Hand-over after the visit to the virology core lab

The lab needs a single-use, sealable ultracentrifuge tube for infectious samples. It now loses runs to leaks and wants about 500,000 tubes a year, closures included, across its sites.

**Fits into (their rotor and spacer; clearance is already in those parts, so treat the sizes as tube sizes)**
- Fixed-angle cavity, 25° from the spin axis: 25.4 mm across, bottom radius 12.7 mm.
- Spacer over the top, heights from the tube's bottom: rests on the tube's shoulder at 66 mm. Its hollow is 23.4 mm across at 66.3 mm and 17 mm at 71.1 mm. It then domes over at 7 mm radius into an 8.6 mm bore at 75.8 mm, with a rounded lower edge. The flat ceiling at 82.6 mm must bear on the closure, not on the tube.
- Their two-jaw hand puller, for opening, needs 1.2 mm of height above the neck.

**Use**
- At least 27 mL of sample, with the level visible from outside.
- Filled and emptied with pipette tips up to 5 mm across.
- Closed by hand at the bench with no more than 50 N. Sites have no powered sealing equipment.
- Once closed, it holds against a 20 N pull and doesn't leak at 0.5 bar outside the rotor.
- Spun full, in cavity and spacer: 500,000 g at the bottom, about 250,000 g at the neck.
- 2 to 25 °C, watery samples, outside wiped with 70% ethanol.
- Empty weight with closure up to 5 g, as everything is incinerated.
- It is always held in a rack, rotor or hand, so it needn't stand.

**Money**
They would switch at a price that leaves us about €0.60 factory cost per closed set.

No public standard covers these fits.

---

**1. What the spin does to the wall**

The tube leans 25°. From the inner side of the shoulder to the outer side of the round bottom, the liquid spans 53 × sin 25° + 12 × cos 25° + 12 = 45 mm of radius. At about 350,000 g, midway between the fields at those two places, the pressure at the bottom is about 1000 × 350,000 × 9.81 × 0.045 = 155 MPa.

I compare two walls:
- A stiff 1.5 mm wall that tries to carry this alone sees 155 × 11.2 / 1.5 = 1,160 MPa of hoop stress. No plastic bears that. It also cuts the volume to about 25 mL and brings the tube to over 7 g, so it misses two targets.
- A thin wall that lies against the cavity and spacer is only a liner. The rotor and spacer carry the pressure.

I take the liner, with a 0.6 mm wall. The outside follows the given cavity and spacer: 25.4 mm body, hemispherical bottom, shoulder at 66 mm, bell and 8.6 mm stem. Inside there is 3.7 mL in the bottom, 24.3 mL in the straight part and about 2 mL under the bell, so about 30 mL.

**2. Closing an 8.6 mm neck**

- *Screw cap.* It must fit the 8.6 mm spacer bore. With 0.8 mm of cap wall, 0.4 mm of thread and 0.6 mm of neck wall a side, 5.0 mm of bore is left. A 5 mm tip has no clearance.
- *Melting the stem shut.* This needs a powered sealer and puts heat next to a sample limited to 25 °C.
- *Push-in plug with an O-ring.* It needs only a hand and leaves a 6 mm throat. I choose this.

The rim stands at 80.6 mm and the plug's head at 82.6 mm. The spacer's ceiling therefore bears on the plug and clears the rim by 2 mm.

**3. A taper that centres, seals and stops**

The bore is 7.4 mm at the rim and narrows at 12° a side to 6 mm. The plug has the same cone, and the two meet over 1.3 mm of height. That contact is the stop.

The ring is a stock 4 × 1.5 mm nitrile O-ring in a 4.1 mm groove, 2 mm wide. It measures about 7.1 mm outside, so it enters the 7.4 mm mouth freely and is squeezed gradually. A 5° taper from the same throat would open to only 6.6 mm, and the ring would catch on the rim.

At mid-groove the gap is 1.16 mm, so the squeeze is (1.5 − 1.16) / 1.5 = 23%. The ring fills 1.77 / (1.16 × 2) = 76% of the groove.

**4. A catch that a thumb can drive**

At a friction of 0.2 the friction angle is 11.3°, less than the 12° taper. A plain stopper would therefore creep out under the ring's push. It needs a catch.

- A 0.3 mm barb would stretch the closed throat by 0.6 / 6 = 10%, too much for a thumb.
- I use a 6.18 mm flare, 0.09 mm a side over the throat, or 3%.
- Four flats, 4.95 mm across, leave four lobes each 0.9 mm wide. They touch about 18% of the circumference, so the throat goes slightly square instead of stretching all round.
- The nose leads in at 8°. The flare's back slope is 45° and snaps into a 6.25 mm relief under the throat.
- Seated, the flare overlaps the catch's edge by 0.02 mm a side, which keeps the cones together.

I estimate a push of 48 N and a pull of about 44 N, or 41 N at the limits. Both are to be tested.

**5. Materials**

*Tube: medical polypropylene.* It tolerates water and ethanol, shows the liquid level through 0.6 mm, and gives enough for the snap.

*Plug: polysulfone.* A polypropylene plug would be as soft as the stem, and its lobes would crush as much as the throat gives. Aluminium is 2.2 times as dense and would load the seat 2.2 times as hard. The polysulfone plug weighs 0.24 g. Along the axis it presses with 0.00024 × 250,000 × 9.81 × sin 25° = 250 N on 6.2 mm² of projected seat, or 40 MPa. Sideways, with cos 25°, it presses with 530 N on 7.1 × 1.3 = 9.2 mm² of one side of the cone, or 58 MPa. Black makes it easy to see whether it is home.

**6. Making half a million hollow bells**

*Tube: injection blow moulding.*
- Plain injection moulding fails, because a 24.2 mm core can't leave through a 6 mm throat. Two welded halves would add a joint to every tube.
- A core rod shapes the seat, throat and relief in steel, and air shapes only the liner.
- The rod's relief bead strips through the throat with 0.25 / 6 = 4.2% of stretch, which polypropylene bears.
- A one-piece cup forms the body up to the shoulder, so there is no lengthwise seam. Shrinkage of about 1.5% frees the undrafted body by 0.4 mm.
- The throat is held to 6 H8. If moulding doesn't hold that, it is reamed mouth down and the tube washed.

*Plug: injection moulding, then tumbling.*
- A blind hole, 4.6 mm wide and 2.2 mm deep at its wall, cores the head against sink.
- The cone lies in the cavity, without a seam. Two slides form the groove, land and catch. On the flare their seam falls on the flats, clear of the lobes. It also crosses the groove, so flash and mismatch there may be 0.02 mm at most before tumbling.
- A ring-shaped recess, 0.3 mm deep, surrounds the gate in the nose.

*Bought:* the O-ring.

**7. Order of assembly**

1. Mould and gauge tubes and plugs. Check each cone's position against its catch.
2. Stretch the ring over the flare and land (1.9 / 4, or 48%) into the groove, without twist.
3. Check that every plug has its ring. Pack tubes and plugs unjoined.
4. The user fills the tube in a rack, dries the bore and presses the plug in until it snaps.
5. The spacer goes on in the rotor. After the run the puller draws the plug.

**8. Check against the brief**

| Target | Verdict |
|---|---|
| Cavity and spacer | Met at nominal sizes: 25.4 mm body, 8.6 mm stem, head at 82.6 mm. Head height to be gauged, since 0.04 mm on a cone's diameter moves it by 0.09 mm |
| 27 mL | Met: about 30 mL |
| Level visible | Met: natural polypropylene, 0.6 mm |
| 5 mm tip | Met: narrowest bore 6 mm |
| 5 g empty | Met: 3.5 g |
| Closing, 50 N | Estimated 48 N at nominal size. Missed at the tight limit: about 52 N, or 63 N if the surfaces are also rough |
| Holding, 20 N | Estimated 41 N; to be tested |
| 0.5 bar | To be tested. The pressure pushes on the plug with only 0.05 × 32 mm² = 1.6 N |
| 500,000 g | Not shown: the seat's stress is above the stem's yield. Confinement to be worked out, then tested in rotor and spacer |
| Puller, 1.2 mm | Met for height: 1.4 mm of cone above the rim. Grip to be tested |
| 2 to 25 °C, ethanol | To be tested, above all the snap at 2 °C, where polypropylene is less tough |
| 500,000 a year | Suits the processes, as both pieces are moulded and the ring is stock. Not shown until cavities, cycle times and gauging are worked out |
| €0.60 | Not costed. Two mouldings, a stock ring and no metal serve it; gauging, packing and any reaming must be costed with them before release |

**Trade-offs, and what stays open**

- The good hold costs push force. The four lobes must be made narrower, at the same flare diameter, until even a tight, rough pair closes with no more than 50 N; push and pull tests at both limits have to find their width, and some of the 41 N hold will go. The model that follows still has the 0.9 mm lobes and can't be released until those are replaced.
- The plug's 40 MPa along the axis and 58 MPa sideways are more than the polypropylene stem yields at. The spacer must confine it. Its clearance and mass have to be asked of the lab, since it may also press on the plug, and the stem's flow into the gaps worked out before release.
- The inner side of the shoulder lies about 6.5 mm nearer the spin axis than the neck. In a full tube the liquid under the plug can therefore reach 1000 × 230,000 × 9.81 × 0.0065 = 15 MPa. It pushes the plug outward with 15 × 32 = 480 N, more than the plug's own 250 N, so the spacer's ceiling must hold the plug down. How far the lowest head can rise before it bears there, and whether the ring still seals, is also to be worked out.
- The lobes plough tracks in the throat, so a tube is plugged once only.
- The nose clears the relief's lower edge by 0.013 mm a side, and grazes it with the largest flare.
- Above the rim the plug widens by only 0.3 mm a side, on a 12° slope. The puller must pinch as well as lift: at 0.2 friction, about 100 N in total for a 44 N pull.

design.py (build123d, millimetres) builds the pieces and their assembly, and ends with product, the parts list, where each made piece names the folder of its shop programs. Its other words: bodies: what moves as one, the first standing still; joints: a tree, each at 0 in the pose drawn; holds_by: the pair that keeps a setting, or hand, or load; stops: copies that meet at the end of a range; order: each copy with the way it comes from, and how far; show: about six seconds of the product at work; stands: false if it is held, hung or bolted down; comes_out: pulls right out; tube: a soft hose that may be pinched shut; yearly: how many are made in a year; spec: the ratings, loads, sizes and flows of such a product; fills: oil, gas, sand, potting or vacuum in a vessel, not drawn; tolerances: datums, sizes and fits that matter, by piece.

FILE: design.py
from math import cos, radians, sin, tan

from build123d import *


# Tube. Body and bottom go into a rotor cavity, bell and stem into a spacer, by no public standard
CAPACITY_ML = 29.9
BODY_D = 25.4
WALL = 0.6
SHOULDER_Z = 66
SHOULDER_R = 0.7
FOOT_D, FOOT_Z = 23.4, 66.3  # where the bell leaves the shoulder's ledge
WAIST_D, WAIST_Z = 17, 71.1  # where the bell turns from hollow to round
WAIST_LEAN = 15
BELL_R = 7
STEM_D = 8.6
STEM_ROOT_R = 0.6
RIM_Z, RIM_R = 80.6, 0.2
MOUTH_D = 7.4
TAPER = 12  # a side, in the stem and on the plug
THROAT_D = 6
# The flare snaps into a shallow relief under the throat, so that one core rod forms both seat and catch
CATCH_Z, CATCH = 76.8, 45  # the catch's edge, and its slope on tube and plug
RELIEF_D, RELIEF_H = 6.25, 1.2

HEAD_D = 8
HEAD_R = 0.2
TOP_Z = 82.6
PLUG_H = 8
HOLE_D, HOLE_DEPTH = 4.6, 2.2
HOLE_DRAFT, HOLE_POINT = 2, 0.4
RING_BORE, RING_CORD = 4, 1.5  # stock O-ring
RING_Z = 78.3
GROOVE_D, GROOVE_W = 4.1, 2  # the ring fills 76% and is squeezed 23%, or 21% at the groove's top
LAND_D = 5.9
FLARE_D, CREST_H = 6.18, 0.4  # 3% over the throat, a closed ring: as much as a thumb drives through
PRELOAD = 0.02  # a side, of the seated flare on the catch: it keeps the cones together
LEAD_IN = 8  # of the nose
NOSE_R = 1  # leads the ring on
FLATS, FLATS_ACROSS = 4, 4.95  # leave four lobes, wide enough to hold and narrow enough for a thumb
RECESS_D, RECESS_DEPTH = 3.4, 0.3  # room round the gate's stub
GATE_D = 1.5
CORNER_R, EDGE_R = 0.3, 0.1  # inside corners, and the edge that the ring rolls over
BAND = 0.04  # plus or minus, on the diameters of groove, land and flare

SLOPE, CATCH_SLOPE, LEAD_SLOPE = (tan(radians(angle)) for angle in (TAPER, CATCH, LEAD_IN))
BODY_R = BODY_D / 2
RELIEF_Z = CATCH_Z - RELIEF_H
HEAD_Z = RIM_Z + (HEAD_D - MOUTH_D) / 2 / SLOPE
GROOVE_TOP_Z, GROOVE_Z = RING_Z + GROOVE_W / 2, RING_Z - GROOVE_W / 2
LAND_Z = CATCH_Z + ((THROAT_D - LAND_D) / 2 + PRELOAD) / CATCH_SLOPE
FLARE_Z = LAND_Z - (FLARE_D - LAND_D) / 2 / CATCH_SLOPE
TIP_Z = TOP_Z - PLUG_H
TRAVEL = 10  # takes the plug well clear of the rim


def seat_r(z):
    """Radius of the taper that stem and plug share."""
    return MOUTH_D / 2 - (RIM_Z - z) * SLOPE


def bulb_section():
    """Half section of the round bottom, body, shoulder and bell."""
    waist, shoulder, foot = (WAIST_D / 2, WAIST_Z), (BODY_R, SHOULDER_Z), (FOOT_D / 2, FOOT_Z)
    lean = Vector(-sin(radians(WAIST_LEAN)), cos(radians(WAIST_LEAN)))
    with BuildSketch() as profile:
        with BuildLine():
            RadiusArc((0, 0), (BODY_R, BODY_R), -BODY_R)
            Polyline((BODY_R, BODY_R), shoulder, foot)
            TangentArc(waist, foot, tangent=-lean)
            crown = JernArc(waist, lean, BELL_R, 90 - WAIST_LEAN) @ 1
            Polyline(crown, (0, crown.Y), (0, 0))
        make_face()
        fillet(profile.vertices().sort_by_distance(shoulder)[0], SHOULDER_R)
    return profile.sketch


def tube_outside():
    """The bulb and its stem as one solid."""
    with BuildPart() as outside:
        with BuildSketch(Plane.XZ) as profile:
            add(bulb_section())
            with Locations((0, WAIST_Z)):
                Rectangle(STEM_D / 2, RIM_Z - WAIST_Z, align=Align.MIN)
            side = profile.edges().filter_by(Axis.Y).sort_by_distance((STEM_D, RIM_Z))[0]
            fillet(side.vertices().sort_by(Axis.Y)[0], STEM_ROOT_R)
            fillet(profile.vertices().sort_by_distance((STEM_D, RIM_Z))[0], RIM_R)
        revolve(axis=Axis.Z)
    return outside.part


def stem_bore(throat_d):
    """Relief, catch, throat and tapered seat as one solid, from inside the bell up to the rim."""
    floor_top_z = CATCH_Z - (RELIEF_D - THROAT_D) / 2 / CATCH_SLOPE
    flank = (RELIEF_D - throat_d) / 2 / CATCH_SLOPE
    with BuildPart() as bore:
        with BuildSketch(Plane.XZ):
            Polygon((0, WAIST_Z), (throat_d / 2, WAIST_Z), (throat_d / 2, RELIEF_Z), (RELIEF_D / 2, RELIEF_Z + flank),
                    (RELIEF_D / 2, floor_top_z), (throat_d / 2, floor_top_z + flank),
                    (throat_d / 2, RIM_Z - (MOUTH_D - throat_d) / 2 / SLOPE), (MOUTH_D / 2, RIM_Z), (0, RIM_Z),
                    align=None)
        revolve(axis=Axis.Z)
    return bore.part


def make_tube():
    with BuildPart() as room:
        with BuildSketch(Plane.XZ):
            add(bulb_section())
        revolve(axis=Axis.Z)
        offset(amount=-WALL)
    # The stem is solid to its root, and the inside of the bell rises all the way to the bore
    with BuildPart() as tube:
        add(tube_outside())
        add([room.part, stem_bore(THROAT_D)], mode=Mode.SUBTRACT)
    return tube.part


def make_plug():
    floor_z, crest_z = TOP_Z - HOLE_DEPTH, FLARE_Z - CREST_H
    nose = (FLARE_D / 2 - (crest_z - TIP_Z) * LEAD_SLOPE, TIP_Z)
    with BuildPart() as plug:
        # Nose, flare, land, O-ring groove, cone and head
        with BuildSketch(Plane.XZ) as profile:
            Polygon((0, TIP_Z), nose, (FLARE_D / 2, crest_z), (FLARE_D / 2, FLARE_Z), (LAND_D / 2, LAND_Z),
                    (LAND_D / 2, GROOVE_Z), (GROOVE_D / 2, GROOVE_Z), (GROOVE_D / 2, GROOVE_TOP_Z),
                    (seat_r(GROOVE_TOP_Z), GROOVE_TOP_Z), (HEAD_D / 2, HEAD_Z), (HEAD_D / 2, TOP_Z),
                    (0, TOP_Z), align=None)
            fillet([v for v in profile.vertices() if abs(v.X - GROOVE_D / 2) < 0.01], CORNER_R)
            fillet(profile.vertices().sort_by_distance((LAND_D / 2, GROOVE_Z))[0], EDGE_R)
            fillet(profile.vertices().sort_by_distance(nose)[0], NOSE_R)
        revolve(axis=Axis.Z)
        # Blind hole against sink
        with BuildSketch(Plane.XZ) as hole:
            Polygon((0, floor_z - HOLE_POINT), (HOLE_D / 2 - HOLE_DEPTH * tan(radians(HOLE_DRAFT)), floor_z),
                    (HOLE_D / 2, TOP_Z), (0, TOP_Z), align=None)
            fillet(hole.vertices().sort_by(Axis.Y)[1], CORNER_R)
        revolve(axis=Axis.Z, mode=Mode.SUBTRACT)
        fillet(plug.edges().group_by(Axis.Z)[-1], HEAD_R)
        # Flats on the flare, turned so that the mould's seam misses the lobes
        with BuildSketch(Plane.XY.offset(TIP_Z)):
            Circle(HEAD_D / 2)
            RegularPolygon(FLATS_ACROSS / 2, FLATS, major_radius=False, rotation=180 / FLATS, mode=Mode.SUBTRACT)
        extrude(amount=LAND_Z - TIP_Z, mode=Mode.SUBTRACT)
        # Recess round the gate's stub
        with BuildSketch(Plane.XZ):
            with BuildLine():
                arc = SagittaArc((GATE_D / 2, TIP_Z), (RECESS_D / 2, TIP_Z), RECESS_DEPTH)
                Line(arc @ 1, arc @ 0)
            make_face()
        revolve(axis=Axis.Z, mode=Mode.SUBTRACT)
    return plug.part


def make_o_ring():
    # At its free size: fitted, it is stretched 2.5% on the groove and flattened by the taper
    with BuildPart() as ring:
        Torus((RING_BORE + RING_CORD) / 2, RING_CORD / 2)
    return ring.part


if __name__ == "__main__":
    assembly = Compound(children=[
        Location() * make_tube(),  # Tube-1
        Location() * make_plug(),  # Plug-1
        Location((0, 0, RING_Z)) * make_o_ring(),  # O-ring-1
    ])

product = {
    "name": "Plug-sealed ultracentrifuge tube, 29.9 mL",
    "yearly": 500000,
    "stands": False,  # a hand, rack or rotor holds it
    "pieces": {
        "Tube": {"folder": "tube", "material": "PP medical", "finish": "#e8e8ee frosted clear plastic"},
        "Plug": {"folder": "plug", "material": "PSU", "finish": "black plastic"},
        "O-ring": {"bought": f"ORING {RING_BORE}x{RING_CORD}", "material": "rubber NBR", "finish": "black rubber"},
    },
    "bodies": {"tube": ["Tube-1"], "plug": ["Plug-1", "O-ring-1"]},
    # The flare, caught under the throat, holds the plug; the cones only stop it. It can also turn, to no effect
    "joints": [{"name": "plug", "type": "slide", "on": "tube", "moves": "plug", "at": [0, 0, RIM_Z], "axis": [0, 0, 1],
                "range": [0, TRAVEL], "comes_out": True, "holds_by": ["Plug-1", "Tube-1"]}],
    "stops": [{"joint": "plug", "at": 0, "between": ["Plug-1", "Tube-1"]}],
    # The ring is stretched over the flare. Tube and plug are sold apart: the user does the last step, after filling.
    "order": [
        {"put": ["Tube-1"]},
        {"group": "plug", "steps": [{"put": ["Plug-1"]}, {"put": ["O-ring-1"], "from": [0, 0, -1], "travel": 6}]},
        {"put": ["@plug"], "from": [0, 0, 1], "travel": 12},
    ],
    "show": [{"move": {"plug": TRAVEL}, "seconds": 2}, {"move": {"plug": 2}, "seconds": 2},
             {"move": {"plug": 0}, "seconds": 0.5}, {"move": {"plug": 0}, "seconds": 1.5}],
    "fills": [{"in": "Tube-1", "of": "water", "litres": CAPACITY_ML / 1000}],
    # The steel is tuned on first shots. Masters gauge each cone against its catch, to 0.05 along the axis.
    "tolerances": {
        "Tube": {"datums": [[STEM_D / 2 - 0.4, 0, RIM_Z], [BODY_R, 0, SHOULDER_Z / 2]],
                 "features": [{"at": [THROAT_D / 2, 0, CATCH_Z + 0.2], "size": "H8"}]},
        "Plug": {"datums": [[HEAD_D / 2 - 0.8, 0, TOP_Z], [HEAD_D / 2, 0, HEAD_Z + 0.2]],
                 "features": [{"at": [0, 0, RING_Z], "d": GROOVE_D, "size": [-BAND, BAND], "ra": 0.8},
                              {"at": [0, 0, LAND_Z + 0.1], "d": LAND_D, "size": [-BAND, BAND]},
                              {"at": [0, 0, FLARE_Z - CREST_H / 2], "d": FLARE_D, "size": [-BAND, BAND]}]},
    },
    "spec": {
        "size": [BODY_D, BODY_D, TOP_Z],
        "grams": 33.5,  # full; 3.5 empty
        "mates": [],  # rotor cavity and spacer follow no public standard
        "wetted": ["Tube-1", "Plug-1", "O-ring-1"],
        "meets": ["water", "ethanol"],
        "range_c": [2, 25],
        "rcf": 500000,
        "bar": 0.5,  # out of the rotor: a squeeze, or what plugging or a run leaves
        "loads": [{"on": "Plug-1", "newtons": 65, "way": [0, 0, -1], "at": [3, 0, TOP_Z]},  # a firm thumb
                  {"in": "Tube-1", "bar": 0.5}],
        "flows": [{"of": "water", "bar": 0.5, "in": [0, 0, SHOULDER_Z], "out": [HEAD_D / 2, 0, RIM_Z + 0.3],
                   "open": {"plug": TRAVEL}, "shut": {"plug": 0}}],
        "acts": [
            {"act": "lift", "mate": "rack", "grip": "Tube-1", "at": [BODY_R, 0, 50], "by": ["weight"],
             "source": "worked", "curve": [[0, 0.035], [TOP_Z, 0.035]]},
            # The weight in the hand against the level of the liquid; the cannula itself meets no force
            {"act": "fill through the stem", "mate": "syringe cannula", "hold": "Tube-1", "grip": "Tube-1",
             "at": [BODY_R, 0, 50], "by": ["weight"], "source": "worked", "curve": [[0, 0.035], [RELIEF_Z, 0.33]]},
            # Pressing the plug in
            {"act": "push cap", "joint": "plug", "from": TRAVEL, "to": 0, "grip": "Plug-1", "at": [3, 0, TOP_Z],
             "hold": "Tube-1", "by": [["Plug-1", "Tube-1"], ["O-ring-1", "Tube-1"]], "source": "worked",
             "curve": [[TRAVEL, 0], [1.6, 0], [1.2, 38], [0.9, 48], [0.25, 27], [0.05, 21], [0, 40]]},
            # A spacer is then dropped over the bell, and lifted off after the run
            {"act": "lower into the rotor", "mate": "rotor cavity", "grip": "Tube-1", "at": [STEM_D / 2, 0, RIM_Z - 2],
             "by": ["weight"], "source": "worked", "curve": [[0, -0.33], [SHOULDER_Z, -0.33]]},
            # The wall that the spin has spread also rubs in the cavity, which is not drawn
            {"act": "tube from hole", "mate": "rotor cavity", "grip": "Tube-1", "at": [STEM_D / 2, 0, RIM_Z - 2],
             "by": ["suction"], "source": "guessed", "curve": [[0, 0.33], [1, 3], [10, 1], [SHOULDER_Z, 0.33]]},
            # The tool, sold apart, hooks its two jaws under the head's cone; fingers alone don't draw the plug
            {"act": "pull plug with the extraction tool", "joint": "plug", "from": 0, "to": TRAVEL, "grip": "Plug-1",
             "at": [seat_r(RIM_Z + 1), 0, RIM_Z + 1], "hold": "Tube-1",
             "by": [["Plug-1", "Tube-1"], ["O-ring-1", "Tube-1"]], "source": "worked",
             "curve": [[0, 0], [0.05, 16], [0.25, 31], [0.5, 44], [0.8, 42], [1, 16], [1.5, 0], [TRAVEL, 0]]},
        ],
    },
}
